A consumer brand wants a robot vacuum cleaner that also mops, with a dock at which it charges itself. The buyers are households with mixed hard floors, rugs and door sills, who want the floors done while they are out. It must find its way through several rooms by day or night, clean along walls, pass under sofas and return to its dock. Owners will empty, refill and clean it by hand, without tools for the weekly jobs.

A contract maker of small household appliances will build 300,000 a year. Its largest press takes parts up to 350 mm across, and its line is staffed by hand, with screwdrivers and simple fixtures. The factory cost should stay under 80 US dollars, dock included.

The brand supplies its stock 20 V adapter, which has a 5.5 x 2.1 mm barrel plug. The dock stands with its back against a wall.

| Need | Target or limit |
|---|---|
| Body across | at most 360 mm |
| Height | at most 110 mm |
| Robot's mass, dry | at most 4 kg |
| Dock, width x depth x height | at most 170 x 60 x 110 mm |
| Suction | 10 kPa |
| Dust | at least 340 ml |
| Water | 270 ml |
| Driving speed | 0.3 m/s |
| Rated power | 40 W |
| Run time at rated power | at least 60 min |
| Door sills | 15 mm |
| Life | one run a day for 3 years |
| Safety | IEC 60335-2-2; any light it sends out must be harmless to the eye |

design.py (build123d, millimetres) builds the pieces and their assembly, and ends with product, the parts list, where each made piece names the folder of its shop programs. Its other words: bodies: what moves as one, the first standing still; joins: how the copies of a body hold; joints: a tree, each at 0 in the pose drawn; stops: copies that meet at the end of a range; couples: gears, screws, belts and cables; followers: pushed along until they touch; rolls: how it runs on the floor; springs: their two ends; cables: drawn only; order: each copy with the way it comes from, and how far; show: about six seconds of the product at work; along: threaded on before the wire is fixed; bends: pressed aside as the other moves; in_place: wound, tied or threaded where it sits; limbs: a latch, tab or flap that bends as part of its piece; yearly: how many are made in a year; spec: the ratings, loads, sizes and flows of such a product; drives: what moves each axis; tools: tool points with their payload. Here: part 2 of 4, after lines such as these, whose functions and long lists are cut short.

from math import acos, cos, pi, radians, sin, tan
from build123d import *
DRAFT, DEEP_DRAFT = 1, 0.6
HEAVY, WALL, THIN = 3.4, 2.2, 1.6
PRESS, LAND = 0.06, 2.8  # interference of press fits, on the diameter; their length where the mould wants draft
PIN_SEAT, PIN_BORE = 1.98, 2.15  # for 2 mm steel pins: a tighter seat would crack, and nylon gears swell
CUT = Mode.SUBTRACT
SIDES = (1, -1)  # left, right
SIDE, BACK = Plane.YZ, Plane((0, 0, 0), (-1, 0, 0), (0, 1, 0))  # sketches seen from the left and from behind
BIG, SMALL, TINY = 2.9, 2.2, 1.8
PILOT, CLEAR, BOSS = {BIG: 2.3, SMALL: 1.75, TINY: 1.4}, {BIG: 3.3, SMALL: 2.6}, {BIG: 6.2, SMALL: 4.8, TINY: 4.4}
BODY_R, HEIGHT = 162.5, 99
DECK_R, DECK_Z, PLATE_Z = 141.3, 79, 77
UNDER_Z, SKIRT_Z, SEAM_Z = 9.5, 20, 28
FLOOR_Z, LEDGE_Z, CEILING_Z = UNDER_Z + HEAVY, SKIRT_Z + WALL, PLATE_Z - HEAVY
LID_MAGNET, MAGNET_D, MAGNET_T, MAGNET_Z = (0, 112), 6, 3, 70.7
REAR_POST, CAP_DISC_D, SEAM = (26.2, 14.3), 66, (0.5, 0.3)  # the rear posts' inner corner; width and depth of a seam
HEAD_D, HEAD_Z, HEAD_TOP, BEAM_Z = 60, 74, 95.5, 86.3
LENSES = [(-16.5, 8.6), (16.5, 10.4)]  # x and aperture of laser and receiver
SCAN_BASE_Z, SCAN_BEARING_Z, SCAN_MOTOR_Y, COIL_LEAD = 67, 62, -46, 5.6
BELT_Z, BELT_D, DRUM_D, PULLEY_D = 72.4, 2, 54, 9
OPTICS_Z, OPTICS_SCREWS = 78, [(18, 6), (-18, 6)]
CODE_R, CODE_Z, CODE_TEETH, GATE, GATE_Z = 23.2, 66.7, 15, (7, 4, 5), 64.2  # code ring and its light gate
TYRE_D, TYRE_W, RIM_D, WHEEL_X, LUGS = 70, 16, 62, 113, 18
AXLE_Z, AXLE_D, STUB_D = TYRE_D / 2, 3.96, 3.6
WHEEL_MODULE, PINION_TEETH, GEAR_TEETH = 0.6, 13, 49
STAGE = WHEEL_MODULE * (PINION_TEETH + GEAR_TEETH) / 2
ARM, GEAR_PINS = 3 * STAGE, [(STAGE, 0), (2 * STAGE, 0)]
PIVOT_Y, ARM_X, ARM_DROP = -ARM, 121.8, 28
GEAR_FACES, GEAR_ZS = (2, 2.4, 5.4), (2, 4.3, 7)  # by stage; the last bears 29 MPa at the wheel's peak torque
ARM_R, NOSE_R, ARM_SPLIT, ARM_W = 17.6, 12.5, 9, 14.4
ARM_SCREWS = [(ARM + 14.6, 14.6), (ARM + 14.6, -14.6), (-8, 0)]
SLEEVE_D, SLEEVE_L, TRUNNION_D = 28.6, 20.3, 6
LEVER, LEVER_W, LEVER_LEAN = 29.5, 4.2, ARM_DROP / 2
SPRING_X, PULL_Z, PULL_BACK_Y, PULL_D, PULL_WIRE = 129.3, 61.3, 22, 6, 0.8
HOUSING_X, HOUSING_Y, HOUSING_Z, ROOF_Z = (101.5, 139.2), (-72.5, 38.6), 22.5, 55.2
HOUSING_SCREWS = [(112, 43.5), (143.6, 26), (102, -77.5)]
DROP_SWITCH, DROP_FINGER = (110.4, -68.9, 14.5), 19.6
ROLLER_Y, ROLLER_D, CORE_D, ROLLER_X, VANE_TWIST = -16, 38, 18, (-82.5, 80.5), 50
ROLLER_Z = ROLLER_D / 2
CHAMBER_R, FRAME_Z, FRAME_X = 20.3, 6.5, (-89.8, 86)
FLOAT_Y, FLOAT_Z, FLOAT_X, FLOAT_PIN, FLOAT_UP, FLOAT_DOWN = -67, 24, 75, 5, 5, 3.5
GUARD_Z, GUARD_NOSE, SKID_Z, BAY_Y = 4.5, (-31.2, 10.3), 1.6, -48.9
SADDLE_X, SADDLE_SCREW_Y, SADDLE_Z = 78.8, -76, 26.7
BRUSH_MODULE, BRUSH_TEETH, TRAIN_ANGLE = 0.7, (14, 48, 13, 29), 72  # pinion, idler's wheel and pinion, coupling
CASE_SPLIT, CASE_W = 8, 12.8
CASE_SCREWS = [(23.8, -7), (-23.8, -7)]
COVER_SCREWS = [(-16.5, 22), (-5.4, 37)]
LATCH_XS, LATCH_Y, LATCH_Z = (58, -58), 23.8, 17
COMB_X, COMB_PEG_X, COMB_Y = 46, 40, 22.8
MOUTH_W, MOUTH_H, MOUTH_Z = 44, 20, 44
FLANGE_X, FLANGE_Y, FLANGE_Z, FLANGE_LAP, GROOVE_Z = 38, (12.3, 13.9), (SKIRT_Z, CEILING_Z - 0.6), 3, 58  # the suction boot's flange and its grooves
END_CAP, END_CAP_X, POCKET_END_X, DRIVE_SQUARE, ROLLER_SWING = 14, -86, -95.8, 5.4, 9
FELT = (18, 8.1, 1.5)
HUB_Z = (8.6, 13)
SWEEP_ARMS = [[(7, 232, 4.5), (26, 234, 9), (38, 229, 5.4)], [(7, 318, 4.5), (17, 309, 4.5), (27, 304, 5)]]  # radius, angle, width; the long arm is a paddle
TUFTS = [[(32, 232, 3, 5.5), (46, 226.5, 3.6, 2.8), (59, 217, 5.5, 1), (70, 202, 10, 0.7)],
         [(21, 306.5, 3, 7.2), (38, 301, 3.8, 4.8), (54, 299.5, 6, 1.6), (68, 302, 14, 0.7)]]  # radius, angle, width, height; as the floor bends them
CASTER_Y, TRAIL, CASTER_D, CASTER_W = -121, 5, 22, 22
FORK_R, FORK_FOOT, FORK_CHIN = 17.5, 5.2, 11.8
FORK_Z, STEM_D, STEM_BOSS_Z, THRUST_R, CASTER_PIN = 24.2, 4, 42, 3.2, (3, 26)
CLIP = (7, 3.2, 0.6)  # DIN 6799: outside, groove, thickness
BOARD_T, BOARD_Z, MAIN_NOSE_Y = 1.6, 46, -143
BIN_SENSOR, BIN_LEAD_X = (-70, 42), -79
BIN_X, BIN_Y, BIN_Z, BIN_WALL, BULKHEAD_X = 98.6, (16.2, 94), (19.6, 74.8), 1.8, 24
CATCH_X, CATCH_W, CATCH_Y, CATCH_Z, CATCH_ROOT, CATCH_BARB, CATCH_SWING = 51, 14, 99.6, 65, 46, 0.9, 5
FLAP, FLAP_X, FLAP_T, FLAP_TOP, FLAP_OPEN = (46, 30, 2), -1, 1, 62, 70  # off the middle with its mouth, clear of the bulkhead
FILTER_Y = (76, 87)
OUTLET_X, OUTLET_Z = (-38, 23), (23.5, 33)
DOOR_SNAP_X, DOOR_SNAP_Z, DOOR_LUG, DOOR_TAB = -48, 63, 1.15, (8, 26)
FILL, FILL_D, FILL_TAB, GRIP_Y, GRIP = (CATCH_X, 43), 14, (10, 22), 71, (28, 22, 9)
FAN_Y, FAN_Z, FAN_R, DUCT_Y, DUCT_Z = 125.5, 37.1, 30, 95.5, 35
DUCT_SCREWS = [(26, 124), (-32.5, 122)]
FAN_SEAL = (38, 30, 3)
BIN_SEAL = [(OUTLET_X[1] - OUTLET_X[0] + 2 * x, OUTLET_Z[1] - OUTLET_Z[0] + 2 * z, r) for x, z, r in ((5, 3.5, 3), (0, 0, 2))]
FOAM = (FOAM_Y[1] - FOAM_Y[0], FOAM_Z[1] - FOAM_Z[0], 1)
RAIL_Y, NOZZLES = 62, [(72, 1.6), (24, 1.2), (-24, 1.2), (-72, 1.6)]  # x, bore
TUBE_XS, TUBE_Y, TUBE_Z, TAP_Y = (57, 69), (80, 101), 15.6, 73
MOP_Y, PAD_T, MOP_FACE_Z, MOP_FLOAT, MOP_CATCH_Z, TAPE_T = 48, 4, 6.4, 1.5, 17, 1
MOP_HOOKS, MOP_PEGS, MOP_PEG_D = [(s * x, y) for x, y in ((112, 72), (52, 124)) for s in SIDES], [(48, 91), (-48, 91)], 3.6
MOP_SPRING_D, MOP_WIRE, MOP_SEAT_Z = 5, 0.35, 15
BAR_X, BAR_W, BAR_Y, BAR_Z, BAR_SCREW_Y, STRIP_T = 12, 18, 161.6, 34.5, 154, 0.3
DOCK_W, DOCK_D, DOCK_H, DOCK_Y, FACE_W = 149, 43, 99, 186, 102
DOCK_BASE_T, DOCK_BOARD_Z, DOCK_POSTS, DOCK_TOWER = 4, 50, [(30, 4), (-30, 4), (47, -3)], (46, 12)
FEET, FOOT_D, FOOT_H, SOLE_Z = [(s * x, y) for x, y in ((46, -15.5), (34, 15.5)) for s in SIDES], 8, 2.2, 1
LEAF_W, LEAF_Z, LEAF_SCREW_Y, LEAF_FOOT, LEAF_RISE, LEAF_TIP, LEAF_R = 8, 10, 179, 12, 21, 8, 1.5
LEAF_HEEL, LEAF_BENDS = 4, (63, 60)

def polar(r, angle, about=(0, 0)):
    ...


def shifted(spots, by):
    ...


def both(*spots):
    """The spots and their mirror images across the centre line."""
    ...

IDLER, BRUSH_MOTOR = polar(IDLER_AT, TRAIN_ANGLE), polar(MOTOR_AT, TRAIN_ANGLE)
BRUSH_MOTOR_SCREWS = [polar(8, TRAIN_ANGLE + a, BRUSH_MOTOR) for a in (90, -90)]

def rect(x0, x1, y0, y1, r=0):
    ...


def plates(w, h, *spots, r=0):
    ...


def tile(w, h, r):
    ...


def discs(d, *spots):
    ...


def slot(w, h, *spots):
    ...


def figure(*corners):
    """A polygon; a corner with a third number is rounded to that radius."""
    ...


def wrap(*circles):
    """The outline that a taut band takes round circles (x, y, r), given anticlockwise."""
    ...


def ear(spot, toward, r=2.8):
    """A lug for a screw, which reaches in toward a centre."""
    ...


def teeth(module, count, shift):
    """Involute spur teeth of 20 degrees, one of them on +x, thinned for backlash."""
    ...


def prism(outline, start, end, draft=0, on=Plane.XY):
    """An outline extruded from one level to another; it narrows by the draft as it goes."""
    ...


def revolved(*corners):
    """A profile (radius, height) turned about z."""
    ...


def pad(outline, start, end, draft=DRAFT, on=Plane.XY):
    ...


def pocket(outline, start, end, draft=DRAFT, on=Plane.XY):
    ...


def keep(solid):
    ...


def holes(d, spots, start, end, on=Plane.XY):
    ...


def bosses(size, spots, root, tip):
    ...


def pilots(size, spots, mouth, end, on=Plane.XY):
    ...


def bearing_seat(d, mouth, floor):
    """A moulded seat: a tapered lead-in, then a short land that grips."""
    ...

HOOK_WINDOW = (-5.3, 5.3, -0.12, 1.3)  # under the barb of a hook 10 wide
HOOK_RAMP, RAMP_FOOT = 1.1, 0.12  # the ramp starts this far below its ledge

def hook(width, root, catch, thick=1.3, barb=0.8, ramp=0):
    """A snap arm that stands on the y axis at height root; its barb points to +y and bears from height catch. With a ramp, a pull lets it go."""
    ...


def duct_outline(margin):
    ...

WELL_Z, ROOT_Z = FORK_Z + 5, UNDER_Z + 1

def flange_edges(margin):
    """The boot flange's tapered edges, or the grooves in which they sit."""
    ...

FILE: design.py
def make_scanner_rotor():
    seat, floor = SCAN_BEARING_Z + 7, BELT_Z - BELT_D / 2 - 0.1
    with BuildPart() as rotor:
        add(revolved((8.2, SCAN_BEARING_Z), (9.86, SCAN_BEARING_Z), (9.94, seat), (11.4, seat), (11.5, floor - THIN), (DRUM_D / 2 + 2, floor - THIN),
                     (DRUM_D / 2 + 1.9, floor - 0.3), (DRUM_D / 2 + 0.04, floor), (DRUM_D / 2 - 0.02, HEAD_Z + 3), (DRUM_D / 2 - 1.7, HEAD_Z + 3), (DRUM_D / 2 - 1.9, floor), (8.4, floor)))
        # code ring: each tooth gives a bearing, and the narrow one the zero
        add([Rot(0, 0, k * 360 / CODE_TEETH) * prism(plates(1.3, 4.8 if k else 2.4, (CODE_R, 0)), floor - THIN, CODE_Z, DRAFT) for k in range(CODE_TEETH)])
        bosses(SMALL, OPTICS_SCREWS, floor, OPTICS_Z)
        pilots(SMALL, OPTICS_SCREWS, OPTICS_Z, floor)
    return rotor.part


def lens_ports():
    return [prism(slot(d + 1.6, 8.6, (-x, BEAM_Z)), -HEAD_D / 2, -12, DRAFT, BACK) for x, d in LENSES]


def make_scanner_head():
    grip = DRUM_D / 2 + 0.08  # bonded over the rotor's drum
    with BuildPart() as head:
        add(revolved((grip + 0.3, HEAD_Z), (HEAD_D / 2, HEAD_Z), (HEAD_D / 2 - 0.3, HEAD_TOP, 1), (0, HEAD_TOP), (0, HEAD_TOP - 1.8), (grip - 0.7, HEAD_TOP - 1.8), (grip - 0.5, HEAD_Z + 3),
                     (grip - 0.04, HEAD_Z + 3), (grip, HEAD_Z + 0.4)))
        add(lens_ports(), mode=CUT)
    return head.part


def make_scanner_pulley():
    with BuildPart() as pulley:
        add(revolved((1 - PRESS / 2, -2.2), (5.8, -2.2), (5.8, -1.4), (PULLEY_D / 2, -0.5), (PULLEY_D / 2, 0.5), (5.8, 1.4), (5.8, 2.2), (1 - PRESS / 2, 2.2)))
    return pulley.part


# Wheel modules; the arm's origin is its pivot, x runs to the axle and z outward
def arm_outline(inset):
    return wrap((0, 0, NOSE_R - inset), (STAGE, 0, ARM_R - inset), (ARM, 0, ARM_R - inset), (STAGE, 0, ARM_R - inset))


def lever_plan():
    return Rot(0, 0, LEVER_LEAN) * prism(rect(-LEVER_W / 2, LEVER_W / 2, NOSE_R - 1, LEVER), 0, ARM_SPLIT, DEEP_DRAFT)


def make_left_gearbox():
    """The suspension arm."""
    lean = Rot(0, 0, LEVER_LEAN)
    gusset = figure((0, 0), (SLEEVE_D / 2, 0), (SLEEVE_D / 2 + 4, ARM_SPLIT - 3), (LEVER + 1, ARM_SPLIT - 3), (LEVER + 1, ARM_SPLIT), (0, ARM_SPLIT))
    with BuildPart() as box:
        pad(arm_outline(0), 0, ARM_SPLIT, DEEP_DRAFT)
        pad(discs(SLEEVE_D), 0, THIN, 0)
        pad(discs(SLEEVE_D), 0, -SLEEVE_L, DEEP_DRAFT)
        for spot in ARM_SCREWS[:2]:
            pad(ear(spot, (ARM, 0)), 0, ARM_SPLIT, DEEP_DRAFT)
        add(lever_plan() & lean * prism(gusset, -LEVER_W, LEVER_W, 0, SIDE))
        pocket(lean * discs(2.4, (-LEVER_W / 2, LEVER - 2.4)), 0, ARM_SPLIT, 0)  # notch for the spring's hook
        pad(lean * rect(-1.35, 1.35, 1 - SLEEVE_D / 2, -DROP_FINGER), 0, THIN, 0)  # the finger that presses the drop switch
        pad(lean * rect(-1.35, 1.35, 1 - SLEEVE_D / 2, -DROP_FINGER), 0, 104 - ARM_X, DEEP_DRAFT)
        pocket(arm_outline(THIN + 0.1), ARM_SPLIT, THIN, DEEP_DRAFT)
        pocket(discs(25), -SLEEVE_L, 0, DEEP_DRAFT)
        pad(discs(12, (ARM, 0)), 0, -8)
        for spot, z in zip(GEAR_PINS, GEAR_ZS):
            pad(discs(5.2, spot), THIN, z - 0.2)
        pad(wrap((*ARM_SCREWS[2], BOSS[SMALL] / 2), (3 - NOSE_R, 0, 2.6)), THIN, ARM_SPLIT, DEEP_DRAFT)
        pilots(SMALL, ARM_SCREWS, ARM_SPLIT, THIN + 0.4)
        pad(discs(4, *GEAR_PINS), 0, -0.7, 0)
        holes(PIN_SEAT, GEAR_PINS, 0.1, ARM_SPLIT)
        holes(8 - PRESS, [(ARM, 0)], -8, 0)  # seat of the 4 x 8 x 8 bush
        holes(7, [(ARM, 0)], 0, THIN)
        holes(6.3, [(0, 0)], 0, THIN)
        holes(2.3, [(0, 8.5), (0, -8.5)], 0, THIN)
    return box.part


def make_right_gearbox():
    with BuildPart() as box:
        mirror(make_left_gearbox(), Plane.XZ)
    return box.part


def make_gearbox_cover():
    inside = ARM_W - THIN
    with BuildPart() as cover:
        pad(arm_outline(0), ARM_SPLIT, ARM_W)
        for spot in ARM_SCREWS[:2]:
            pad(ear(spot, (ARM, 0)), ARM_SPLIT, ARM_SPLIT + THIN, 0)
        pocket(arm_outline(THIN), ARM_SPLIT, inside)
        pad(discs(7.2, ARM_SCREWS[2]), inside, ARM_SPLIT)
        pocket(discs(4.7, *ARM_SCREWS), ARM_W, ARM_SPLIT + THIN)
        holes(CLEAR[SMALL], ARM_SCREWS, ARM_SPLIT, ARM_W)
        pad(discs(5.2, GEAR_PINS[0]), inside, ARM_SPLIT + 0.2)
        pad(discs(4, *GEAR_PINS), ARM_W, ARM_W + 0.6, 0)
        holes(PIN_SEAT, GEAR_PINS, ARM_SPLIT, ARM_W - 0.2)
        pad(discs(8, (ARM, 0)), ARM_W, ARM_W + 0.4, 0)
        holes(AXLE_D + 0.2, [(ARM, 0)], ARM_SPLIT, ARM_W + 1)
        pad(discs(TRUNNION_D + 2), ARM_W, ARM_W + 0.5, 0)
        pad(discs(TRUNNION_D), ARM_W + 0.5, ARM_W + 3.2, 0)
        pocket(discs(3), inside, ARM_W + 1.8)
    return cover.part


def spur_wheel(module, count, face, hub):
    """A moulded wheel; a wide one has a thinned web between rim and hub."""
    dish = (face - 2.3) / 2
    with BuildPart() as wheel:
        pad(teeth(module, count, -0.3), 0, face, 0)
        if dish > 0.5:
            web = discs(module * (count - 9)).cut(discs(hub))
            pocket(web, 0, dish, 0)
            pocket(web, face - dish, face, 0)
    return wheel.part


def pinion(module, count, face, bore):
    with BuildPart() as gear:
        pad(teeth(module, count, 0.3), 0, face, 0)
        holes(bore - PRESS, [(0, 0)], 0, face)
    return gear.part


def make_wheel_pinion():
    return pinion(WHEEL_MODULE, PINION_TEETH, 3.8, 2)


def cluster(face, length):
    with BuildPart() as gear:
        add(spur_wheel(WHEEL_MODULE, GEAR_TEETH, face, 10.5))
        pad(teeth(WHEEL_MODULE, PINION_TEETH, 0.3), face, length, 0)
        holes(PIN_BORE, [(0, 0)], 0, length)
    return gear.part


def make_cluster_gear():
    return cluster(GEAR_FACES[0], ARM_SPLIT - GEAR_ZS[0])


def make_last_cluster_gear():
    return cluster(GEAR_FACES[1], GEAR_ZS[2] + GEAR_FACES[2] + 0.2 - GEAR_ZS[1])


def make_output_gear():
    with BuildPart() as gear:
        add(spur_wheel(WHEEL_MODULE, GEAR_TEETH, GEAR_FACES[2], 9))
        holes(AXLE_D - PRESS, [(0, 0)], 0, GEAR_FACES[2])
    return gear.part


AXLE_ENDS, COLLAR = (-16.4, ARM_W + 0.2), (0.1, 1.5)
WHEEL_MID = WHEEL_X - ARM_X
AXLE_PROFILE = [(0, AXLE_ENDS[0]), (STUB_D / 2 - 0.3, AXLE_ENDS[0]), (STUB_D / 2, AXLE_ENDS[0] + 0.5), (STUB_D / 2, WHEEL_MID + 0.6), (AXLE_D / 2, WHEEL_MID + 0.9), (AXLE_D / 2, COLLAR[0]),
                (3.1, COLLAR[0]), (3.1, COLLAR[1]), (AXLE_D / 2, COLLAR[1]), (AXLE_D / 2, AXLE_ENDS[1] - 0.5), (AXLE_D / 2 - 0.3, AXLE_ENDS[1]), (0, AXLE_ENDS[1])]
AXLE_KNURLS = [(AXLE_ENDS[0] + 0.5, WHEEL_MID), (GEAR_ZS[2], GEAR_ZS[2] + GEAR_FACES[2])]


def make_axle():
    """Knurled under the output gear, and under the wheel on a stub that is thin enough to pass the bush with its knurl."""
    with BuildPart() as axle:
        add(revolved(*AXLE_PROFILE))
    return axle.part


def tyre_key():
    """A notched ridge round the rim, which the tyre neither leaves nor creeps along."""
    with BuildPart() as ridge:
        add(Pos(0, 0, -1) * ring(RIM_D + 2, RIM_D - 1, 2))
        add([Rot(0, 0, a) * prism(rect(RIM_D / 2 + 0.2, RIM_D, -2.5, 2.5), -1, 1) for a in range(30, 360, 60)], mode=CUT)
    return ridge.part


def make_wheel():
    half = TYRE_W / 2
    with BuildPart() as wheel:
        add(revolved((0, -half), (RIM_D / 2 - 0.15, -half), (RIM_D / 2, -1), (RIM_D / 2, 1), (RIM_D / 2 - 0.15, half), (RIM_D / 2 - 1.8, half), (RIM_D / 2 - 2.1, WALL - half), (4.6, WALL - half),
                     (4.4, 0.6), (0, 0.6)))
        add(tyre_key())
        add([Rot(0, 0, a) * prism(rect(4, RIM_D / 2 - 1.5, -0.8, 0.8), 1 - half, 0, DRAFT) for a in range(0, 360, 60)])
        holes(STUB_D - PRESS, [(0, 0)], -half, half)
    return wheel.part


def make_tyre():
    half = TYRE_W / 2
    with BuildPart() as tyre:
        add(revolved((RIM_D / 2 - 0.15, -half), (TYRE_D / 2 - 0.9, -half), (TYRE_D / 2 - 0.1, 1.5 - half), (TYRE_D / 2, 0), (TYRE_D / 2 - 0.1, half - 1.5), (TYRE_D / 2 - 0.9, half), (RIM_D / 2 - 0.15, half),
                     (RIM_D / 2, 1), (RIM_D / 2, -1)))
        add(tyre_key(), mode=CUT)
        groove = rect(TYRE_D / 2 - 2.1, TYRE_D / 2 + 1, -2.4, 2.4)
        add([Rot(0, 0, k * 360 / LUGS) * prism(groove, s * half, 0, DRAFT) for k in range(LUGS) for s in SIDES], mode=CUT)  # straight across, to let a sill's edge in
    return tyre.part


def housing_form(inset):
    """The wheel housing's outer body, or the room inside it."""
    (x0, x1), (y0, y1), base = HOUSING_X, HOUSING_Y, HOUSING_Z - inset
    with BuildPart() as form:
        pad(figure((y0 - 2, base), (y0 - 2, 41.5 - inset), (y0 + 7 + inset / 2, ROOF_Z - inset), (y1 - 9 - inset / 2, ROOF_Z - inset), (y1 + 2, 43 - inset), (y1 + 2, base)), x0 - 1, x1 + 1, 0, SIDE)
        add(prism(discs(TYRE_D + 6.4 - 2 * inset, (0, AXLE_Z)), x0 - 1, x1, 0, SIDE) & prism(rect(x0 - 3, ARM_X + 2.2 - inset, -50, 50), 44, DECK_Z, DRAFT))
        keep(prism(rect(x0 + inset, x1 - inset, y0 + inset, y1 - inset, 3.5 - inset), base, DECK_Z, DEEP_DRAFT))
    return form.part


LEVER_TIP = polar(LEVER - 2.4, 90 + LEVER_LEAN, (PIVOT_Y, AXLE_Z))


def make_left_wheel_housing():
    inner, outer = HOUSING_X
    with BuildPart() as housing:
        add(housing_form(0))
        for spot, toward in zip(HOUSING_SCREWS, ((0, -4), (-4, 0), (3, 5))):
            pad(wrap((*spot, 3.6), (*shifted([spot], toward)[0], 3.6)), HOUSING_Z, HOUSING_Z + WALL, 0)
        pad(plates(3, 3.4, (SPRING_X, PULL_BACK_Y + 1.7)), ROOF_Z - 1, PULL_Z + 3.4)  # spring anchor, on a gusset
        pad(plates(3.2, 9, (SPRING_X, PULL_BACK_Y + 1.7)), ROOF_Z - 1, PULL_Z - PULL_D / 2 - 0.3)
        pad(rect(inner, inner + 6, HOUSING_Y[0] - 1.2, HOUSING_Y[0] + 4, 0.8), HOUSING_Z, AXLE_Z + 10, DEEP_DRAFT)  # stiffens the saddle's front edge
        add(housing_form(1.9), mode=CUT)
        pad(plates(8, 2, (ARM_X + ARM_SPLIT - 2, -2)), ROOF_Z - 1, AXLE_Z + ARM_R)  # the arm's upper stop
        holes(CLEAR[BIG], HOUSING_SCREWS, HOUSING_Z, HOUSING_Z + WALL)
        pocket(wrap((PIVOT_Y, AXLE_Z, SLEEVE_D / 2), (PIVOT_Y, 0, SLEEVE_D / 2 + 0.6)), inner - 1, inner + 3, 0, SIDE)
        pocket(wrap((PIVOT_Y, AXLE_Z, TRUNNION_D / 2 + 0.15), (PIVOT_Y, 0, TRUNNION_D / 2 + 0.75)), outer - 3, outer + 1, 0, SIDE)
        stop = PIVOT_Y + (ROOF_Z - AXLE_Z) * tan(radians(LEVER_LEAN)) + LEVER_W / 2 / cos(radians(LEVER_LEAN))
        pocket(rect(SPRING_X - 2.4, SPRING_X + 2.4, PIVOT_Y - 10.5, stop), ROOF_Z - 6, ROOF_Z + 1, 0)  # the lever's slot ends the drop
    return housing.part


def make_right_wheel_housing():
    with BuildPart() as housing:
        mirror(make_left_wheel_housing(), Plane.YZ)
    return housing.part


# Main brush; the frame's origin is on the floor under the roller's axis
def arch(r, base=FRAME_Z):
    """The brush chamber's section, with draft on its straight sides."""
    return wrap((0, ROLLER_Z, r), (0, -40, r + 1)) & rect(-30, 30, base, 60)


def frame_form(inset):
    """The brush frame's outer body, or the room inside it."""
    back, top = CHAMBER_R + 1.8 - inset, MOUTH_Z + MOUTH_H / 2 + 2.2 - inset
    with BuildPart() as form:
        pad(arch(CHAMBER_R + 2 - inset, FRAME_Z - inset), FRAME_X[0] - 1, FRAME_X[1] + inset, 0, SIDE)
        keep(prism(rect(FRAME_X[0] + inset, 2 * FRAME_X[1], -40, 40), FRAME_Z - inset, 60, DEEP_DRAFT))
        throat = figure((-11 + inset, ROLLER_Z), (-10.5 + inset, 39 - inset / 2), (back - 6 + inset / 2, top), (back - 0.4, top), (back + 0.15, ROLLER_Z))
        add(prism(throat, -40, 40, 0, SIDE) & prism(plates(MOUTH_W + 5 - 2 * inset, 80), ROLLER_Z, 70, DEEP_DRAFT))
        pad(rect(POCKET_END_X + inset, FRAME_X[0] + 4, inset - END_CAP / 2 - 2.3, END_CAP / 2 + 2.3 - inset), FRAME_Z - inset, ROLLER_Z + END_CAP / 2 + 2 - inset, DEEP_DRAFT)
    return form.part


def arm_plan(s):
    return prism(plates(3.4, 120, (s * FLOAT_X, 0)), FRAME_Z, 40, DEEP_DRAFT)


def case_pilots():
    return prism(discs(PILOT[SMALL] + 0.08, *shifted(CASE_SCREWS, (0, ROLLER_Z))), FRAME_X[1], FRAME_X[1] - 6.8, 0.5, SIDE)


def make_brush_frame():
    pivot = FLOAT_Y - ROLLER_Y
    blade = figure((-CHAMBER_R - 1, FRAME_Z), (-CHAMBER_R - 3, FRAME_Z), (-CHAMBER_R - 3.5, FLOAT_Z - 3), (pivot - 3, FLOAT_Z - 3, 2.9), (pivot - 3, FLOAT_Z + 3, 2.9), (-17, FLOAT_Z + 6), (-17, FLOAT_Z))
    with BuildPart() as frame:
        add(frame_form(0))
        for s in SIDES:
            add(prism(blade, s * (FLOAT_X - 3), s * (FLOAT_X + 3), 0, SIDE) & arm_plan(s))
            pad(discs(FLOAT_PIN, (pivot, FLOAT_Z)), s * FLOAT_X, s * (SADDLE_X + 2.2), 0, SIDE)
            pad(plates(10, 3, *[(x, s * (LATCH_Y - 1.3)) for x in LATCH_XS]), FRAME_Z, LATCH_Z)
            pad(rect(FLOAT_X + 2.8, FRAME_X[1] + 1, s * (CHAMBER_R + 1), s * (CASE_SCREWS[0][0] + 2.6)), FRAME_Z, ROLLER_Z + CASE_SCREWS[0][1] + 2.5)
        pad(plates(6, 4, *both((COMB_PEG_X, COMB_Y + 0.2))), FRAME_Z, FRAME_Z + 4.4)
        pad(plates(MOUTH_W + 3.4, MOUTH_H + 3.4, (0, MOUTH_Z), r=4.7), CHAMBER_R + 1, CHAMBER_R + 4.4, 0, BACK)
        add(frame_form(2), mode=CUT)
        pocket(plates(MOUTH_W, MOUTH_H, (0, MOUTH_Z), r=3), CHAMBER_R + 5, CHAMBER_R - 1.5, DRAFT, BACK)
        pocket(rect(FRAME_X[1], FRAME_X[1] + 5, -40, 40), 0, 60, 0)
        add(case_pilots(), mode=CUT)
        pocket(rect(-COMB_X - 0.2, COMB_X + 0.2, CHAMBER_R - 1, 30), FRAME_Z, FRAME_Z + THIN, 0)
        pad(discs(2, *both((COMB_PEG_X, COMB_Y))), FRAME_Z + THIN, FRAME_Z + 0.1, 0)
    return frame.part


def make_comb():
    """Its teeth stand 0.1 off the vanes, and catch the hair that is wound over them."""
    pitch, root, reach = 4, CHAMBER_R - 0.3, 4.3
    saw = [p for x in range(-COMB_X, COMB_X, pitch) for p in ((x + 0.5, root), (x + pitch / 2 - 0.4, root - reach), (x + pitch / 2 + 0.4, root - reach), (x + pitch - 0.5, root))]
    with BuildPart() as comb:
        pad(figure((-COMB_X, root), *saw, (COMB_X, root), (COMB_X, COMB_Y + 2.5), (-COMB_X, COMB_Y + 2.5)), FRAME_Z, FRAME_Z + THIN, 0)
        holes(2.15, both((COMB_PEG_X, COMB_Y)), FRAME_Z, FRAME_Z + THIN)
    return comb.part


LIP_Y, LIP_Z = 15.8, (1.4, FRAME_Z)
LIP = (ROLLER_X[1] - ROLLER_X[0], LIP_Z[1] - LIP_Z[0], 0.5)
LATCHES = [Location((x, s * (LATCH_Y + 0.15), 0), (0, 0, 90 + 90 * s)) for x in LATCH_XS for s in SIDES]


def guard_ramp():
    """What lies under the guard's nose, which rises into the chassis so that a sill lifts the frame."""
    return prism(figure((-CHAMBER_R - 2, GUARD_Z), GUARD_NOSE, (GUARD_NOSE[0], GUARD_Z)), POCKET_END_X, FRAME_X[1], 0, SIDE)


def make_brush_guard():
    (tip_y, tip_z), heel = GUARD_NOSE, -LATCH_Y + 0.2
    with BuildPart() as guard:
        pad(rect(POCKET_END_X, FRAME_X[1] - 0.3, heel, LATCH_Y + 1.7), GUARD_Z, FRAME_Z, 0)
        pad(figure((heel, GUARD_Z), (tip_y, GUARD_Z), (tip_y, tip_z + 1.2), (tip_y + 1.4, tip_z + 1.2), (heel - 0.3, FRAME_Z + 1), (heel, FRAME_Z)), POCKET_END_X, FLOAT_X + 2.4, 0, SIDE)
        pocket(rect(ROLLER_X[0] - 2.5, ROLLER_X[1] + 1, -15.3, LIP_Y + 1, 1), GUARD_Z, FRAME_Z, 0)
        pad(plates(3, 9, (END_CAP_X - 3.5, 0)), FRAME_Z, ROLLER_Z - END_CAP / 2)  # holds the end cap up
        for x in (END_CAP_X - 1.5, FRAME_X[1] - 2.3):  # skids; when they are down, the roller presses 1.2 into the floor
            add(prism(figure((-20, GUARD_Z), (-6, SKID_Z, 6), (19, SKID_Z, 3), (24.5, GUARD_Z)), x - 2, x + 2, 0, SIDE) & prism(plates(2.6, 60, (x, 0)), GUARD_Z, 0, DRAFT))
        add([at * prism(rect(*HOOK_WINDOW), GUARD_Z, LATCH_Z) for at in LATCHES], mode=CUT)
        add([at * hook(10, FRAME_Z, LATCH_Z - RAMP_FOOT, ramp=HOOK_RAMP) for at in LATCHES])
        add(guard_ramp(), mode=CUT)
    return guard.part


def make_guard_lip():
    with BuildPart() as lip:
        pad(tile(*LIP), 0, 1, 0)
    return lip.part


def make_pivot_cap():
    reach = FLOAT_Y - SADDLE_SCREW_Y + 5.5
    with BuildPart() as cap:
        pad(discs(7.2), 0, 2, 0)
        pad(rect(-1.9, 1.9, 0, reach + 1.7), 0, 2, 0)
        pad(rect(-1.9, 1.9, reach + 0.1, reach + 1.7), 0, -2, 0)  # heel behind the saddle
        holes(CLEAR[BIG], [(0, 0)], 0, 2)
    return cap.part


# Gear case; its origin is on the roller's axis, x runs backward, y up and z outward
def case_outline(inset):
    return wrap((0, 0, 13.4 - inset), (*IDLER, 19.7 - inset), (*BRUSH_MOTOR, 14 - inset), (*IDLER, 19.7 - inset))


def make_gear_case():
    with BuildPart() as case:
        pad(Pos(0, -ROLLER_Z) * arch(CHAMBER_R + 2), 0, THIN, 0)
        pad(plates(2 * CASE_SCREWS[0][0] + 5.2, 8.2, (0, CASE_SCREWS[0][1] - 1.4), r=1), 0, THIN, 0)
        pad(case_outline(0), 0, CASE_SPLIT)
        for spot in COVER_SCREWS:
            pad(ear(spot, IDLER), 0, CASE_SPLIT)
        pocket(case_outline(THIN + 0.1), CASE_SPLIT, THIN)
        pad(discs(20), 0, -4)
        pad(discs(5.2, IDLER), THIN, 2)
        pocket(discs(16.2), THIN, -3, 0.5)  # the 688 bearing is bonded in
        holes(13, [(0, 0)], -4, -3)
        pad(discs(4.4, IDLER), 0, -0.7, 0)
        holes(PIN_SEAT, [IDLER], 0.3, 2)
        holes(10.2, [BRUSH_MOTOR], 0, THIN)
        holes(2.8, BRUSH_MOTOR_SCREWS, 0, THIN)
        holes(5.4, BRUSH_MOTOR_SCREWS, THIN - 0.2, THIN)
        holes(CLEAR[SMALL], CASE_SCREWS, 0, THIN)
        pilots(SMALL, COVER_SCREWS, CASE_SPLIT, THIN)
    return case.part


def make_gear_cover():
    with BuildPart() as cover:
        pad(case_outline(0.14), CASE_SPLIT, CASE_W)
        for spot in COVER_SCREWS:
            pad(ear(spot, IDLER), CASE_SPLIT, CASE_SPLIT + THIN, 0)
        pocket(case_outline(THIN + 0.1), CASE_SPLIT, CASE_W - THIN)
        pocket(discs(4.7, *COVER_SCREWS), CASE_W, CASE_SPLIT + THIN)
        holes(CLEAR[SMALL], COVER_SCREWS, CASE_SPLIT, CASE_W)
        pad(discs(5.2, IDLER), CASE_W - THIN, CASE_W - THIN - 0.3, 0)
        pad(discs(4.4, IDLER), CASE_W, CASE_W + 0.6, 0)
        holes(PIN_SEAT, [IDLER], CASE_SPLIT, CASE_W - 0.4)
    return cover.part


def make_brush_pinion():
    return pinion(BRUSH_MODULE, BRUSH_TEETH[0], 4.4, 2.3)


def make_idler_gear():
    with BuildPart() as gear:
        add(Pos(0, 0, 5) * spur_wheel(BRUSH_MODULE, BRUSH_TEETH[1], 3.5, 12))
        pad(Rot(0, 0, 180) * teeth(BRUSH_MODULE, BRUSH_TEETH[2], 0.3), 0, 5, 0)
        holes(PIN_BORE, [(0, 0)], 0, 9)
    return gear.part


def make_roller_coupling():
    """Output gear, journal and square drive peg in one. The peg's taper lets the roller swing out."""
    with BuildPart() as coupling:
        pad(Rot(0, 0, TRAIN_ANGLE + 180) * teeth(BRUSH_MODULE, BRUSH_TEETH[3], -0.3), 2.8, 6.6, 0)
        pad(discs(10), 2, 2.8, 0)
        pad(discs(8 + PRESS), 2, -3, 0)
        pad(discs(7.9), -3, -5.3, 0)
        pad(tile(DRIVE_SQUARE, DRIVE_SQUARE, 0.9), -5.3, -7.3, 0)
        pad(tile(DRIVE_SQUARE, DRIVE_SQUARE, 0.9), -7.3, -11.5, ROLLER_SWING + 1)
        pocket(discs(3.6), 6.6, -5.3, 2)
    return coupling.part


# Roller; its origin is its middle, and z runs toward the drive
ROLLER_HALF = (ROLLER_X[1] - ROLLER_X[0]) / 2
VANE_HALF, SLEEVE_R = ROLLER_HALF - 2, CORE_D / 2 + 2.6


def make_roller_core():
    with BuildPart() as core:
        add(revolved((7.2, -ROLLER_HALF), (13, -ROLLER_HALF), (13, -VANE_HALF - 0.6), (CORE_D / 2, -VANE_HALF), (CORE_D / 2, VANE_HALF), (13, VANE_HALF + 0.6), (13, ROLLER_HALF), (0, ROLLER_HALF),
                     (0, ROLLER_HALF - 9), (5.8, ROLLER_HALF - 9), (7.2, 3 - ROLLER_HALF)))
        pocket(plates(DRIVE_SQUARE + 0.2, DRIVE_SQUARE + 0.2, r=0.5), ROLLER_HALF, ROLLER_HALF - 7, DEEP_DRAFT)
        pocket(discs(2.8, *[polar(6, a) for a in range(0, 360, 90)]), ROLLER_HALF, ROLLER_HALF - 7)
    return core.part


def chevron(section):
    """A section twisted from the roller's middle to both ends."""
    with BuildPart() as twisted:
        add(Solid.extrude_linear_with_rotation((Rot(0, 0, -VANE_TWIST / 2) * section).face(), (0, 0, 0), (0, 0, VANE_HALF), VANE_TWIST))
        mirror(about=Plane.XY)
    return twisted.part


def make_roller_vanes():
    with BuildSketch() as section:
        Circle(SLEEVE_R)
        add(figure((-ROLLER_D / 2 + 0.02, -0.6), (0, -1.4), (ROLLER_D / 2 - 0.02, -0.6), (ROLLER_D / 2 - 0.02, 0.6), (0, 1.4), (-ROLLER_D / 2 + 0.02, 0.6)))
        add(plates(2, 4, (0, SLEEVE_R + 0.6), (0, -SLEEVE_R - 0.6)), mode=CUT)  # channels for the bristle strips
    with BuildPart() as vanes:
        add(chevron(section.sketch))
        holes(CORE_D, [(0, 0)], -ROLLER_HALF, ROLLER_HALF)
    return vanes.part


def make_bristle_strip():
    return chevron(figure((-1.03, SLEEVE_R - 1.4), (1.03, SLEEVE_R - 1.4), (1.03, SLEEVE_R + 0.3), (1.7, ROLLER_D / 2 - 0.1), (-1.7, ROLLER_D / 2 - 0.1), (-1.03, SLEEVE_R + 0.3)))


def make_roller_plug():
    """The idle end, with its journal; z = 0 bears on the core."""
    with BuildPart() as plug:
        add(revolved((0, -8.6), (1.6, -8.6), (1.95, -8.2), (1.95, -3.4), (4, -3.4), (4, -2), (13, -2), (13, 0), (7.15, 0), (7.12, 2.6), (6.9, 3), (5.4, 3), (5.3, 0), (2, 0), (1.8, -1.6), (0, -1.6)))
    return plug.part


def make_end_cap():
    with BuildPart() as cap:
        pad(plates(END_CAP, END_CAP, r=3.5), 0, -7, DEEP_DRAFT)
        add(bearing_seat(8, 0, -4), mode=CUT)  # for the 4 x 8 x 4 bush
        pocket(discs(6), -4, -5.6, 2)
    return cap.part


def ring(outside, inside, thick):
    with BuildPart() as washer:
        pad(discs(outside), 0, thick, 0)
        if inside:
            holes(inside, [(0, 0)], 0, thick)
    return washer.part


def make_felt_washer():
    return ring(*FELT)


# Side brush; the origin is on the floor under its axis
ARM_TOP = [(0, 11.8), (10, 11.6), (19, 9.1), (40, 5.6)]
ARM_DEEP = 3


def make_side_brush_hub():
    with BuildPart() as hub:
        pad(discs(13), HUB_Z[1], HUB_Z[0])
        pocket(plates(5.1, 5.1, r=0.4), HUB_Z[1], HUB_Z[0] + 3, 0)
        holes(2.3, [(0, 0)], *HUB_Z)
        holes(4.6, [(0, 0)], HUB_Z[0], HUB_Z[0] + 1.7)
    return hub.part


def tuft(stations):
    """A bundle of bristles, which droops to the floor and fans out."""
    with BuildPart() as bristles:
        loft([Plane((*polar(r, a), z), x_dir=(*polar(1, a + 90), 0), z_dir=(*polar(1, a), 0)) * plates(w, 1.3, r=0.4) for r, a, w, z in stations])
    return bristles.part

def make_long_tuft():
    return tuft(TUFTS[0])


def make_short_tuft():
    return tuft(TUFTS[1])


def make_side_brush_arms():
    with BuildPart() as arms:
        for stations in SWEEP_ARMS:
            with BuildSketch() as outline:
                with BuildLine():
                    flanks = [ThreePointArc(*[polar(s * w / 2, a + 90, polar(r, a)) for r, a, w in stations]) for s in SIDES]
                    Line(flanks[0] @ 0, flanks[1] @ 0)
                    Line(flanks[0] @ 1, flanks[1] @ 1)
                make_face()
            pad(outline.sketch, 0, HUB_Z[1], 0)
        pad(discs(18), 0, HUB_Z[1], 0)
        keep(revolved(*ARM_TOP, *[(r, z - ARM_DEEP) for r, z in ARM_TOP[::-1]]))
        add([prism(discs(13), HUB_Z[1], HUB_Z[0], DRAFT), make_long_tuft(), make_short_tuft()], mode=CUT)
    return arms.part


# Caster; the origin is on the floor under the swivel
CHEEK = CASTER_W / 2 + 0.3
STEM_GROOVE = (STEM_BOSS_Z + 0.45, STEM_BOSS_Z + 1.1)
STEM_PROFILE = [(0, FORK_Z - 1.4), (3.8, FORK_Z - 1.4), (3.8, FORK_Z), (STEM_D / 2, FORK_Z), (STEM_D / 2, STEM_BOSS_Z + 2), (STEM_D / 2 - 0.4, STEM_BOSS_Z + 2.5), (0, STEM_BOSS_Z + 2.5)]


def fork_mouth():
    """The gap through which the roller trails."""
    return prism(rect(-CHEEK - 0.1, CHEEK + 0.1, 4, FORK_R + 2), FORK_FOOT - 0.2, CASTER_D - 1, DEEP_DRAFT)


def chin_ramp(rise):
    """What lies under the slope on which the fork's leading side climbs a sill, or under a face this much above it."""
    foot = TRAIL - CASTER_D / 2 - 1.3
    return prism(figure((foot, 0), (foot, FORK_FOOT + rise), (-FORK_R, FORK_CHIN + rise), (-FORK_R, 0)), -FORK_R, FORK_R, 0, SIDE)


def make_caster_fork():
    """The roller's pin snaps into seats that open downward, so that both are prised out for cleaning."""
    wall_y, (pin_d, pin_l) = TRAIL - CASTER_D / 2 - 1, CASTER_PIN
    with BuildPart() as fork:
        add(revolved((0, FORK_Z), (14.3, FORK_Z), (14.6, FORK_FOOT), (15.8, FORK_FOOT), (FORK_R, FORK_CHIN - 0.8, 6), (FORK_R - 0.3, FORK_Z + WALL, 1.5), (5, FORK_Z + WALL), (4.8, WELL_Z - 0.5), (THRUST_R, WELL_Z), (0, WELL_Z)))
        add(prism(plates(2.2, 30, *both((CHEEK + 1, 0))), FORK_Z + 1, 6.5, DEEP_DRAFT) & prism(discs(31), 0, WELL_Z))
        pad(plates(3.4, 7, *both((CHEEK + 1.6, TRAIL))), FORK_Z + 1, 6.5, DEEP_DRAFT)
        add(prism(rect(-FORK_R, FORK_R, -FORK_R, wall_y + 0.2), FORK_Z + 1, FORK_FOOT, DEEP_DRAFT) & prism(discs(31), 0, WELL_Z))
        add(prism(discs(29.4) & rect(-FORK_R, FORK_R, -FORK_R, wall_y - 1.8), FORK_Z + WALL, FORK_FOOT, DEEP_DRAFT) - chin_ramp(2.4), mode=CUT)
        add([chin_ramp(0), fork_mouth()], mode=CUT)
        holes(pin_d, [(TRAIL, CASTER_D / 2)], -pin_l / 2 - 0.2, pin_l / 2 + 0.2, SIDE)
        throat = shifted([(pin_d / 2 - 0.25, 0), (pin_d / 2 - 0.25, -1.4), (pin_d / 2 + 0.4, -5), (-pin_d / 2 - 0.4, -5), (0.25 - pin_d / 2, -1.4), (0.25 - pin_d / 2, 0)], (TRAIL, CASTER_D / 2))
        pocket(figure(*throat), -pin_l / 2 - 0.2, pin_l / 2 + 0.2, 0, SIDE)
        holes(STEM_D - PRESS, [(0, 0)], FORK_Z, WELL_Z)
    return fork.part


def make_caster_roller():
    half = CASTER_W / 2
    with BuildPart() as roller:
        with BuildSketch(Plane.XZ):
            with BuildLine():
                ThreePointArc((7.4, -half), (CASTER_D / 2, 0), (7.4, half))
                Polyline((7.4, half), (6.1, half), (6, 1), (3.4, 1), (3.1, half), (1.7, half), (1.6, 0), (1.7, -half), (3.1, -half), (3.4, -1), (6, -1), (6.1, -half), (7.4, -half))
            make_face()
        revolve(axis=Axis.Z)
    return roller.part


def make_caster_stem():
    """Headed under the fork, and greased where it runs in the chassis; the groove takes a DIN 6799 clip."""
    with BuildPart() as stem:
        add(revolved(*STEM_PROFILE))
        pocket(discs(STEM_D + 1).cut(discs(CLIP[1])), *STEM_GROOVE, 0)
    return stem.part


# Cassette: dust bin of 365 ml and tank of 270 ml in one tub
def chamber(side, inset=0):
    """The dust chamber (side -1) or the water chamber (side 1) at the tub's rim. The dust chamber is square at the bulkhead, so that the flap lies flat."""
    gap, r = BIN_WALL + inset, 3.4 - min(inset, 2)
    x0, x1, y0, y1 = BULKHEAD_X + side * (BIN_WALL / 2 + inset), side * (BIN_X - gap), BIN_Y[0] + gap, BIN_Y[1] - gap
    return rect(x0, x1, y0, y1, r) if side > 0 else figure((x0, y0), (x0, y1), (x1, y1, r), (x1, y0, r))


DUST_END = BULKHEAD_X - BIN_WALL / 2
DUST_X, DUST_W, SKIRT_H = (DUST_END + BIN_WALL - BIN_X) / 2, DUST_END + BIN_X - BIN_WALL, 3
DOOR_HOOKS = [Location((DOOR_SNAP_X, y + s * DOOR_LUG, 0), (0, 0, 90 + 90 * s)) for y, s in zip(BIN_Y, (-1, 1))]


def weld_bead():
    """The tank lid's energy director, as it lies melted in the groove of the tank's rim."""
    top = BIN_Z[1]
    with BuildPart() as bead:
        pad(chamber(1, -1.3), top, top - 0.5, 25)
        pocket(chamber(1, -0.73), top - 0.5, top, 25)
    return bead.part


def catch_plan():
    return prism(plates(CATCH_W, 30, (CATCH_X, BIN_Y[1])), BIN_Z[1], BIN_Z[0], DEEP_DRAFT)


def cassette_catch():
    """A spring arm on the rear wall: the thumb presses it in while a finger lies in the tank lid's well."""
    rear, top, crest = BIN_Y[1], BIN_Z[1], CATCH_Y + CATCH_BARB
    side = figure((rear - 1, CATCH_ROOT - 3), (CATCH_Y - 0.3, CATCH_ROOT - 2, 1.5), (CATCH_Y - 0.1, CATCH_Z - 5), (crest, CATCH_Z - 0.6), (crest, CATCH_Z), (CATCH_Y - 0.2, CATCH_Z), (CATCH_Y - 0.35, top),
                  (CATCH_Y - 1.9, top), (CATCH_Y - 2.2, CATCH_ROOT, 1), (rear + 0.35, CATCH_ROOT, 1), (rear + 0.05, top), (rear - 1, top))
    return prism(side, CATCH_X - CATCH_W, CATCH_X + CATCH_W, 0, SIDE) & catch_plan()


def make_tub():
    bottom, top = BIN_Z
    floor = bottom + BIN_WALL
    with BuildPart() as tub:
        pad(rect(-BIN_X, BIN_X, *BIN_Y, 5), top, bottom, DEEP_DRAFT)
        chamfer(tub.edges().group_by(Axis.Z)[0], 1.2)  # leads past boot and gasket
        add([at * prism(rect(-5, 5, 0, 2.4), top, DOOR_SNAP_Z, 0.5) for at in DOOR_HOOKS])
        add(cassette_catch())
        for side in SIDES:
            pocket(chamber(side), top, floor, DEEP_DRAFT)
        add(weld_bead(), mode=CUT)
        guides = [(x, y) for x in (3 - BIN_X, DUST_END - 1.2) for y in (FILTER_Y[0] - 1, FILTER_Y[1] + 1)]
        pad(plates(4, 2, *guides), floor, top - 9, 0.5)
        pad(discs(9.4, BIN_SENSOR), floor, floor + 2.6)
        holes(MAGNET_D + 0.1, [BIN_SENSOR], bottom, bottom + MAGNET_T)
        pocket(plates(MOUTH_W, MOUTH_H, (-FLAP_X, MOUTH_Z), r=3), BIN_Y[0] - 1, BIN_Y[0] + 3, 0, BACK)
        pocket(rect(-OUTLET_X[1] + 1, -OUTLET_X[0], *OUTLET_Z, 2), BIN_Y[1] - 3, BIN_Y[1] + 1, 0, BACK)
        holes(7.5, [(TUBE_XS[1], TAP_Y)], bottom, floor)
    return tub.part


def chamber_lid(side, gap):
    """A plate with a skirt that stands this gap off the chamber's walls. The tank's lid takes all of the bulkhead."""
    top = BIN_Z[1]
    with BuildPart() as lid:
        pad(rect(-BIN_X, BIN_X, *BIN_Y, 5) & rect(DUST_END - 0.15 + side * 0.15, side * 2 * BIN_X, 0, 2 * BIN_Y[1]), top, top + BIN_WALL)
        pad(chamber(side, gap), top, top - SKIRT_H)
        pocket(chamber(side, gap + 1.35), top - SKIRT_H, top)
    return lid.part


def make_bin_door():
    """A thumb under its tab lifts it; its hooks are ramped and let go."""
    top = BIN_Z[1]
    with BuildPart() as door:
        add(chamber_lid(-1, 2))
        pad(plates(2 * DOOR_TAB[0], DOOR_TAB[1], (-BIN_X, sum(BIN_Y) / 2), r=3), top, top + BIN_WALL)
        pad(plates(DUST_W - 6, THIN, (DUST_X, sum(FILTER_Y) / 2)), top, top - SKIRT_H)  # seals on the filter's frame
        add([at * prism(rect(-7.5, 7.5, -1.8, 3), top, top + BIN_WALL, DRAFT) for at in DOOR_HOOKS])
        add([at * prism(rect(*HOOK_WINDOW), top, top + BIN_WALL) for at in DOOR_HOOKS], mode=CUT)
        add([at * hook(10, top, DOOR_SNAP_Z + RAMP_FOOT, barb=0.9, ramp=HOOK_RAMP) for at in DOOR_HOOKS])
    return door.part


def gasket(outlines, thick):
    with BuildPart() as frame:
        pad(tile(*outlines[0]), 0, thick, 0)
        pocket(tile(*outlines[1]), 0, thick, 0)
    return frame.part


def make_door_gasket():
    """Round the door's skirt; the tub squeezes it from 2.8 to 2."""
    with BuildPart() as seal:
        pad(chamber(-1, -0.8), 0, SKIRT_H, 0)
        fillet(seal.edges().filter_by(Axis.Z).group_by(Axis.X)[-1], 1)  # the tub's square corners squeeze it no harder than its walls
        pocket(chamber(-1, 2), 0, SKIRT_H, 0)
    return seal.part


def make_bin_flap():
    """It hangs over the mouth by its top edge; the air lifts it."""
    with BuildPart() as flap:
        pad(tile(*FLAP), 0, FLAP_T, 0)
    return flap.part


def make_tank_lid():
    top, (w, d, deep), (x, y) = BIN_Z[1], GRIP, FILL
    with BuildPart() as lid:
        add([chamber_lid(1, 0.15), weld_bead()])
        pad(discs(FILL_D + 12, FILL), top, top - 2, 0)
        pad(rect(x - FILL_TAB[0] / 2 - 2.3, x + FILL_TAB[0] / 2 + 2.3, y, GRIP_Y), top, top - 2, 0)
        pad(plates(w + 2 * BIN_WALL, d + 2 * BIN_WALL, (x, GRIP_Y), r=6.8), top, top - deep)
        pocket(plates(w, d, (x, GRIP_Y), r=5), top + BIN_WALL, top + BIN_WALL - deep)  # the finger's well, which the plug's tab overhangs
        holes(FILL_D + 8.6, [FILL], top - 0.2, top + BIN_WALL)
        pocket(rect(x - FILL_TAB[0] / 2 - 0.5, x + FILL_TAB[0] / 2 + 0.5, y, GRIP_Y), top - 0.2, top + BIN_WALL, 0)
        holes(FILL_D, [FILL], top - 2, top)
    return lid.part


def make_tank_plug():
    r = FILL_D / 2
    with BuildPart() as plug:
        add(revolved((0, 0), (r - 1.8, 0), (r - 1.7, -4.4), (r - 0.4, -4.4), (r + 0.35, -3), (r + 0.35, 0), (r + 3.4, 0), (r + 3.4, 1.8), (0, 1.8)))
        pad(rect(-FILL_TAB[0] / 2, FILL_TAB[0] / 2, 0, FILL_TAB[1], 3), 0, 1.8, 0)
        holes(0.8, [(0, 0)], 0, 1.8)  # lets air in as the pump draws
    return plug.part


# Air ducts
BOOT_Y, BOOT_WALL, CUFF_L, CUFF_T = (ROLLER_Y + CHAMBER_R + 2.2, BIN_Y[0] + 1), 0.6, 2.2, 1.8
BOOT_THROAT, BOOT_CUFF, BOOT_NECK, BOOT_FOLD, BOOT_LIP = 0.5, 1.35, 1.75, 10.5, 7.7  # how far they stand out round the mouth
CREST_Y, CREST_W = 10.2, 2.4


def round_mouth(*corners):
    """A section (distance from the mouth's edge, y) swept round the suction mouth; y runs along z."""
    r, section = 3, Plane.XZ * figure(*corners)
    x, y = MOUTH_W / 2 - r, MOUTH_H / 2 - r
    side, top = Pos(x + r, y) * section, Location((x, y + r, 0), (0, 0, 90)) * section
    with BuildPart() as feature:
        extrude(side, y, dir=(0, -1, 0))
        revolve(side, Axis((x, y, 0), (0, 0, 1)), 90)
        extrude(top, x, dir=(-1, 0, 0))
        mirror(about=Plane.YZ)
        mirror(about=Plane.XZ)
    return feature.part


def boot_groove():
    """The boot's outside from the fold's crest to the lip."""
    return [(BOOT_FOLD, CREST_Y + CREST_W / 2, 1.1), (BOOT_NECK, FLANGE_Y[0]), (BOOT_NECK, FLANGE_Y[1]), (BOOT_LIP, BOOT_Y[1] - 0.3), (BOOT_LIP, BOOT_Y[1])]


def make_suction_boot():
    """A bellows of 30 Shore A. Its cuff is stretched and bonded on the brush frame's collar, its neck bonded in the flange: the fold rolls as the frame floats, and the lip stays on the cassette."""
    (cuff, tip), (front, back), wall = BOOT_Y, FLANGE_Y, BOOT_WALL
    root, rim = cuff + CUFF_L, BOOT_CUFF + CUFF_T
    outside = [(rim, cuff), (rim, root - wall), (BOOT_FOLD, CREST_Y - CREST_W / 2, 1.1), *boot_groove()]
    inside = [(BOOT_LIP - 0.9, tip), (BOOT_THROAT, back + 0.2), (BOOT_THROAT, front - wall), (BOOT_NECK, front - wall),
              *[(BOOT_FOLD - wall, CREST_Y + s * (CREST_W / 2 - wall), 0.5) for s in SIDES], (rim, root), (BOOT_CUFF, root), (BOOT_CUFF, cuff)]
    with BuildPart() as boot:
        add(round_mouth(*outside, *inside))
    return boot.part


def make_boot_flange():
    """It slides down two grooves of the cassette well, and the top shell keeps it there."""
    with BuildPart() as flange:
        pad(rect(1 - FLANGE_X, FLANGE_X - 1, *FLANGE_Z), *FLANGE_Y, 0, BACK)
        add(flange_edges(0))
        pocket(plates(MOUTH_W + 2 * BOOT_NECK + 0.1, MOUTH_H + 2 * BOOT_NECK + 0.1, (0, MOUTH_Z), r=4.8), *FLANGE_Y, 0, BACK)
    return flange.part


def duct_inlet():
    return prism(rect(-OUTLET_X[1] + 1, -OUTLET_X[0] - 1, OUTLET_Z[0], OUTLET_Z[1] - 0.1, 2), DUCT_Y - 0.5, DUCT_Y + 7, DRAFT, BACK)


def make_fan_duct():
    """The upper half; the chassis is the lower."""
    with BuildPart() as duct:
        pad(duct_outline(2.2), SKIRT_Z, DUCT_Z)
        pad(rect(OUTLET_X[0] - 6, OUTLET_X[1] + 6, DUCT_Y - 0.1, DUCT_Y + 2.3), SKIRT_Z, OUTLET_Z[1] + 3.8, DEEP_DRAFT)
        for x, y in DUCT_SCREWS:
            pad(wrap((x, y, 3.6), (x * 0.75, y - 3, 3.6)), SKIRT_Z, LEDGE_Z, 0)
        pocket(duct_outline(0), SKIRT_Z, OUTLET_Z[1])
        add(duct_inlet(), mode=CUT)
        holes(30, [(0, FAN_Y)], OUTLET_Z[1] - 1, DUCT_Z)
        holes(CLEAR[BIG], DUCT_SCREWS, SKIRT_Z, LEDGE_Z)
    return duct.part


def make_bin_gasket():
    return gasket(BIN_SEAL, 3)


def make_fan_gasket():
    return ring(*FAN_SEAL)


def make_exhaust_foam():
    with BuildPart() as foam:
        pad(tile(*FOAM), 0, 10, 0)
    return foam.part


# Water and mop
def rail_bores():
    return prism(discs(1.45, *[(-x, TUBE_Z) for x in TUBE_XS]), TUBE_Y[0] + 5, TAP_Y + 2, 0.5, BACK)


def make_outlet_rail():
    top, (feed, tap) = BIN_Z[0] - 1, TUBE_XS
    with BuildPart() as rail:
        pad(slot(2 * NOZZLES[0][0] + 8, 7, (0, RAIL_Y)), FLOOR_Z, top)
        pad(rect(feed - 3.4, feed + 3.4, RAIL_Y, TUBE_Y[0] - 1), FLOOR_Z, top)
        pad(discs(12, (tap, TAP_Y)), FLOOR_Z, top)
        pad(rect(feed, tap, TAP_Y - 0.9, TAP_Y + 0.9), FLOOR_Z, top - 2)
        pad(discs(3.3, *[(-x, TUBE_Z) for x in TUBE_XS]), TAP_Y + 5, TUBE_Y[0] + 5, DRAFT, BACK)
        pocket(slot(2 * NOZZLES[0][0] + 4.4, 3.4, (0, RAIL_Y)), FLOOR_Z, top - THIN)
        pocket(rect(feed - 1.6, feed + 1.6, RAIL_Y, TUBE_Y[0] - 2.8), FLOOR_Z, top - THIN)
        pocket(discs(7.6, (tap, TAP_Y)), top, FLOOR_Z + THIN)
        pocket(discs(8.6, (tap, TAP_Y)), top, top - 0.6, 45)  # leads the valve's nose in
        add(rail_bores(), mode=CUT)
    return rail.part


def mop_outline(inset):
    return discs(2 * (BODY_R - inset)) & rect(-BODY_R, BODY_R, MOP_Y + inset, BODY_R)


MOP_TAPES, TAPE, FRONT_TAPE, FRONT_TAPE_Y = both((24, 140), (92, 104)), (30, 14), (290, 8), MOP_Y + 7.2
MOP_TOP, MOP_RAMP = UNDER_Z - MOP_FLOAT, 33


def mop_ramp():
    """What lies under the slope on which the plate climbs a sill."""
    edge = MOP_Y + 1.5
    return prism(figure((edge, PAD_T), polar(12, 180 - MOP_RAMP, (edge, PAD_T)), (edge - 12, PAD_T)), -BODY_R, BODY_R, 0, SIDE)


def make_mop_plate():
    """It floats on two pegs and hangs from four hooks; its tapes lie flush, so that all of it bears on the cloth."""
    with BuildPart() as plate:
        pad(discs(2 * BODY_R - 4) & rect(-BODY_R, BODY_R, MOP_Y - 5, BODY_R), PAD_T, MOP_TOP, 20)
        add(mop_ramp(), mode=CUT)
        pocket(discs(2 * BODY_R - 12) & rect(-BODY_R, BODY_R, MOP_Y + 1.5, BODY_R), MOP_TOP, MOP_FACE_Z, 0)
        ribs = [rect(x - 0.8, x + 0.8, MOP_Y, BODY_R) for x in (-96, -36, 0, 36, 96)] + [rect(-BODY_R, BODY_R, y - 0.8, y + 0.8) for y in (96, 132)]
        for rib in ribs:
            pad(rib & discs(2 * BODY_R - 10), MOP_FACE_Z, MOP_TOP, 0)
        r, collar, tip = MOP_PEG_D / 2, MOP_SPRING_D / 2 - MOP_WIRE, MOP_CATCH_Z + 0.9  # the collar grips the spring's end coil
        peg = revolved((0, MOP_FACE_Z), (collar, MOP_FACE_Z), (collar, MOP_FACE_Z + 1), (r + 0.05, MOP_TOP), (r - 0.05, tip - 0.5), (r - 0.45, tip), (0, tip))
        add([Pos(spot) * peg for spot in MOP_PEGS])
        pocket(plates(TAPE[0] + 0.4, TAPE[1] + 0.4, *MOP_TAPES, r=1), PAD_T, PAD_T + TAPE_T, 0)
        pocket(plates(FRONT_TAPE[0] + 0.4, FRONT_TAPE[1] + 0.4, (0, FRONT_TAPE_Y), r=1), PAD_T, PAD_T + TAPE_T, 0)
        holes(5, [(x, RAIL_Y + 1.5) for x, _ in NOZZLES], PAD_T, MOP_TOP)
        for spot in MOP_HOOKS:
            add(Pos(spot) * prism(rect(*HOOK_WINDOW), PAD_T, MOP_FACE_Z), mode=CUT)
            add(Pos(spot) * hook(10, MOP_FACE_Z, MOP_CATCH_Z + MOP_FLOAT - RAMP_FOOT, ramp=HOOK_RAMP))
    return plate.part


def make_mop_pad():
    with BuildPart() as cloth:
        pad(mop_outline(0), 0, PAD_T, 0)
        fillet(cloth.edges().filter_by(Axis.Z), 1)
    return cloth.part


# Charging contacts
BAR_FOOT, BAR_DROP, BAR_R, BAR_REACH = 11, 12, 0.5, BAR_Y - BAR_SCREW_Y - STRIP_T / 2


def bent_strip(width, radius, *corners):
    """A strip whose middle follows these corners (y, z)."""
    with BuildPart() as strip:
        with BuildSketch(SIDE):
            with BuildLine():
                FilletPolyline(*corners, radius=radius + STRIP_T / 2)
            trace(line_width=STRIP_T)
        extrude(amount=width / 2, both=True)
    return strip.part


def make_charging_bar():
    """The origin is under its screw."""
    with BuildPart() as bar:
        add(bent_strip(BAR_W, BAR_R, (BAR_REACH - BAR_FOOT, STRIP_T / 2), (BAR_REACH, STRIP_T / 2), (BAR_REACH, STRIP_T / 2 - BAR_DROP)))
        holes(CLEAR[SMALL], [(0, 0)], -1, 1)
    return bar.part


LEAF_KNEE = (LEAF_HEEL - LEAF_FOOT, STRIP_T / 2)
LEAF_NOSE = polar(LEAF_RISE, 180 - LEAF_BENDS[0], LEAF_KNEE)


def make_dock_contact():
    """The origin is under its screw."""
    with BuildPart() as leaf:
        add(bent_strip(LEAF_W, LEAF_R, (LEAF_HEEL, STRIP_T / 2), LEAF_KNEE, LEAF_NOSE, polar(LEAF_TIP, 180 - sum(LEAF_BENDS), LEAF_NOSE)))
        holes(CLEAR[SMALL], [(0, 0)], -1, 1)
    return leaf.part


# Dock; the origin is on the floor under its middle
JACK_Z, PLUG_HOLE = DOCK_BOARD_Z + BOARD_T + 6.5, 11


def make_dock_shell():
    with BuildPart() as shell:
        pad(slot(DOCK_W, DOCK_D), DOCK_BASE_T, DOCK_H, DEEP_DRAFT)
        fillet(shell.edges().group_by(Axis.Z)[-1], 1)
        pocket(slot(DOCK_W - 6, DOCK_D - 6).cut(slot(DOCK_W - 6 - 2 * SEAM[0], DOCK_D - 6 - 2 * SEAM[0])), DOCK_H, DOCK_H - SEAM[1], 0)  # seam round the top
        pocket(slot(DOCK_W - 5, DOCK_D - 5), DOCK_BASE_T, DOCK_H - 2.5, DEEP_DRAFT)
        pocket(rect(-FACE_W / 2 - 1, FACE_W / 2 + 1, -DOCK_D, 5 - DOCK_D / 2), DOCK_BASE_T, DOCK_H - 2.5, DEEP_DRAFT)
        pad(plates(60, 1.8, (0, 6.3 - DOCK_D / 2)), DOCK_H - 2, DOCK_H - 7)  # backs the face
        bosses(BIG, both(DOCK_TOWER), DOCK_H - 2, DOCK_H - 12)
        pilots(BIG, both(DOCK_TOWER), DOCK_H - 12, DOCK_H - 2.5)
        holes(PLUG_HOLE, [(0, JACK_Z)], DOCK_W / 2 - 6, DOCK_W, SIDE)  # the 5.5 x 2.1 plug enters at the side, so that the back stands against a wall
    return shell.part


def make_dock_face():
    """Lies flat: y runs up from its foot, z outward."""
    high, lean = DOCK_H - 2.6 - DOCK_BASE_T, (DOCK_H - 2.5 - DOCK_BASE_T) * tan(radians(DEEP_DRAFT))
    half = FACE_W / 2 + 0.85
    with BuildPart() as face:
        pad(figure((-half, 0), (half, 0), (half - lean, high), (lean - half, high)), -2.55, 0, 0)
        pad(rect(-half - 2, half + 2, 0, high), -2.55, -4.2, 0)
        pocket(rect(4 - half, half - 4, 4, high - 6, 2), -4.2, -2.2, 0)
        pocket(plates(LEAF_W + 2, 28, *both((BAR_X, 23)), r=1), -3, 0, 0)
    return face.part


def make_dock_base():
    towers, leaves = both(DOCK_TOWER), both((BAR_X, LEAF_SCREW_Y - DOCK_Y))
    with BuildPart() as base:
        pad(slot(DOCK_W, DOCK_D), SOLE_Z, DOCK_BASE_T, 0)
        holes(FOOT_D + 0.4, FEET, SOLE_Z, FOOT_H)
        pad(slot(DOCK_W - 5.4, DOCK_D - 5.4), DOCK_BASE_T, DOCK_BASE_T + 2.5, 0)
        pocket(slot(DOCK_W - 8.6, DOCK_D - 8.6), DOCK_BASE_T, DOCK_BASE_T + 2.5, 0)
        pocket(rect(-FACE_W / 2 - 3.2, FACE_W / 2 + 3.2, -DOCK_D, 6 - DOCK_D / 2), DOCK_BASE_T, DOCK_BASE_T + 3, 0)
        pad(plates(60, 1.8, (0, 5.3 - DOCK_D / 2)), DOCK_BASE_T, DOCK_BASE_T + 2.5, 0)
        pad(discs(12.2, *towers), DOCK_BASE_T, DOCK_H - 12, DEEP_DRAFT)
        pocket(discs(8.6, *towers), 0, DOCK_H - 14, DEEP_DRAFT)
        holes(CLEAR[BIG], towers, DOCK_H - 15, DOCK_H)
        bosses(BIG, DOCK_POSTS, DOCK_BASE_T, DOCK_BOARD_Z)
        pilots(BIG, DOCK_POSTS, DOCK_BOARD_Z, DOCK_BOARD_Z - 9)
        pocket(discs(4, *DOCK_POSTS), 0, DOCK_BOARD_Z - 10.6, DEEP_DRAFT)
        bosses(SMALL, leaves, DOCK_BASE_T, LEAF_Z)
        pilots(SMALL, leaves, LEAF_Z, DOCK_BASE_T - 1.2)
    return base.part
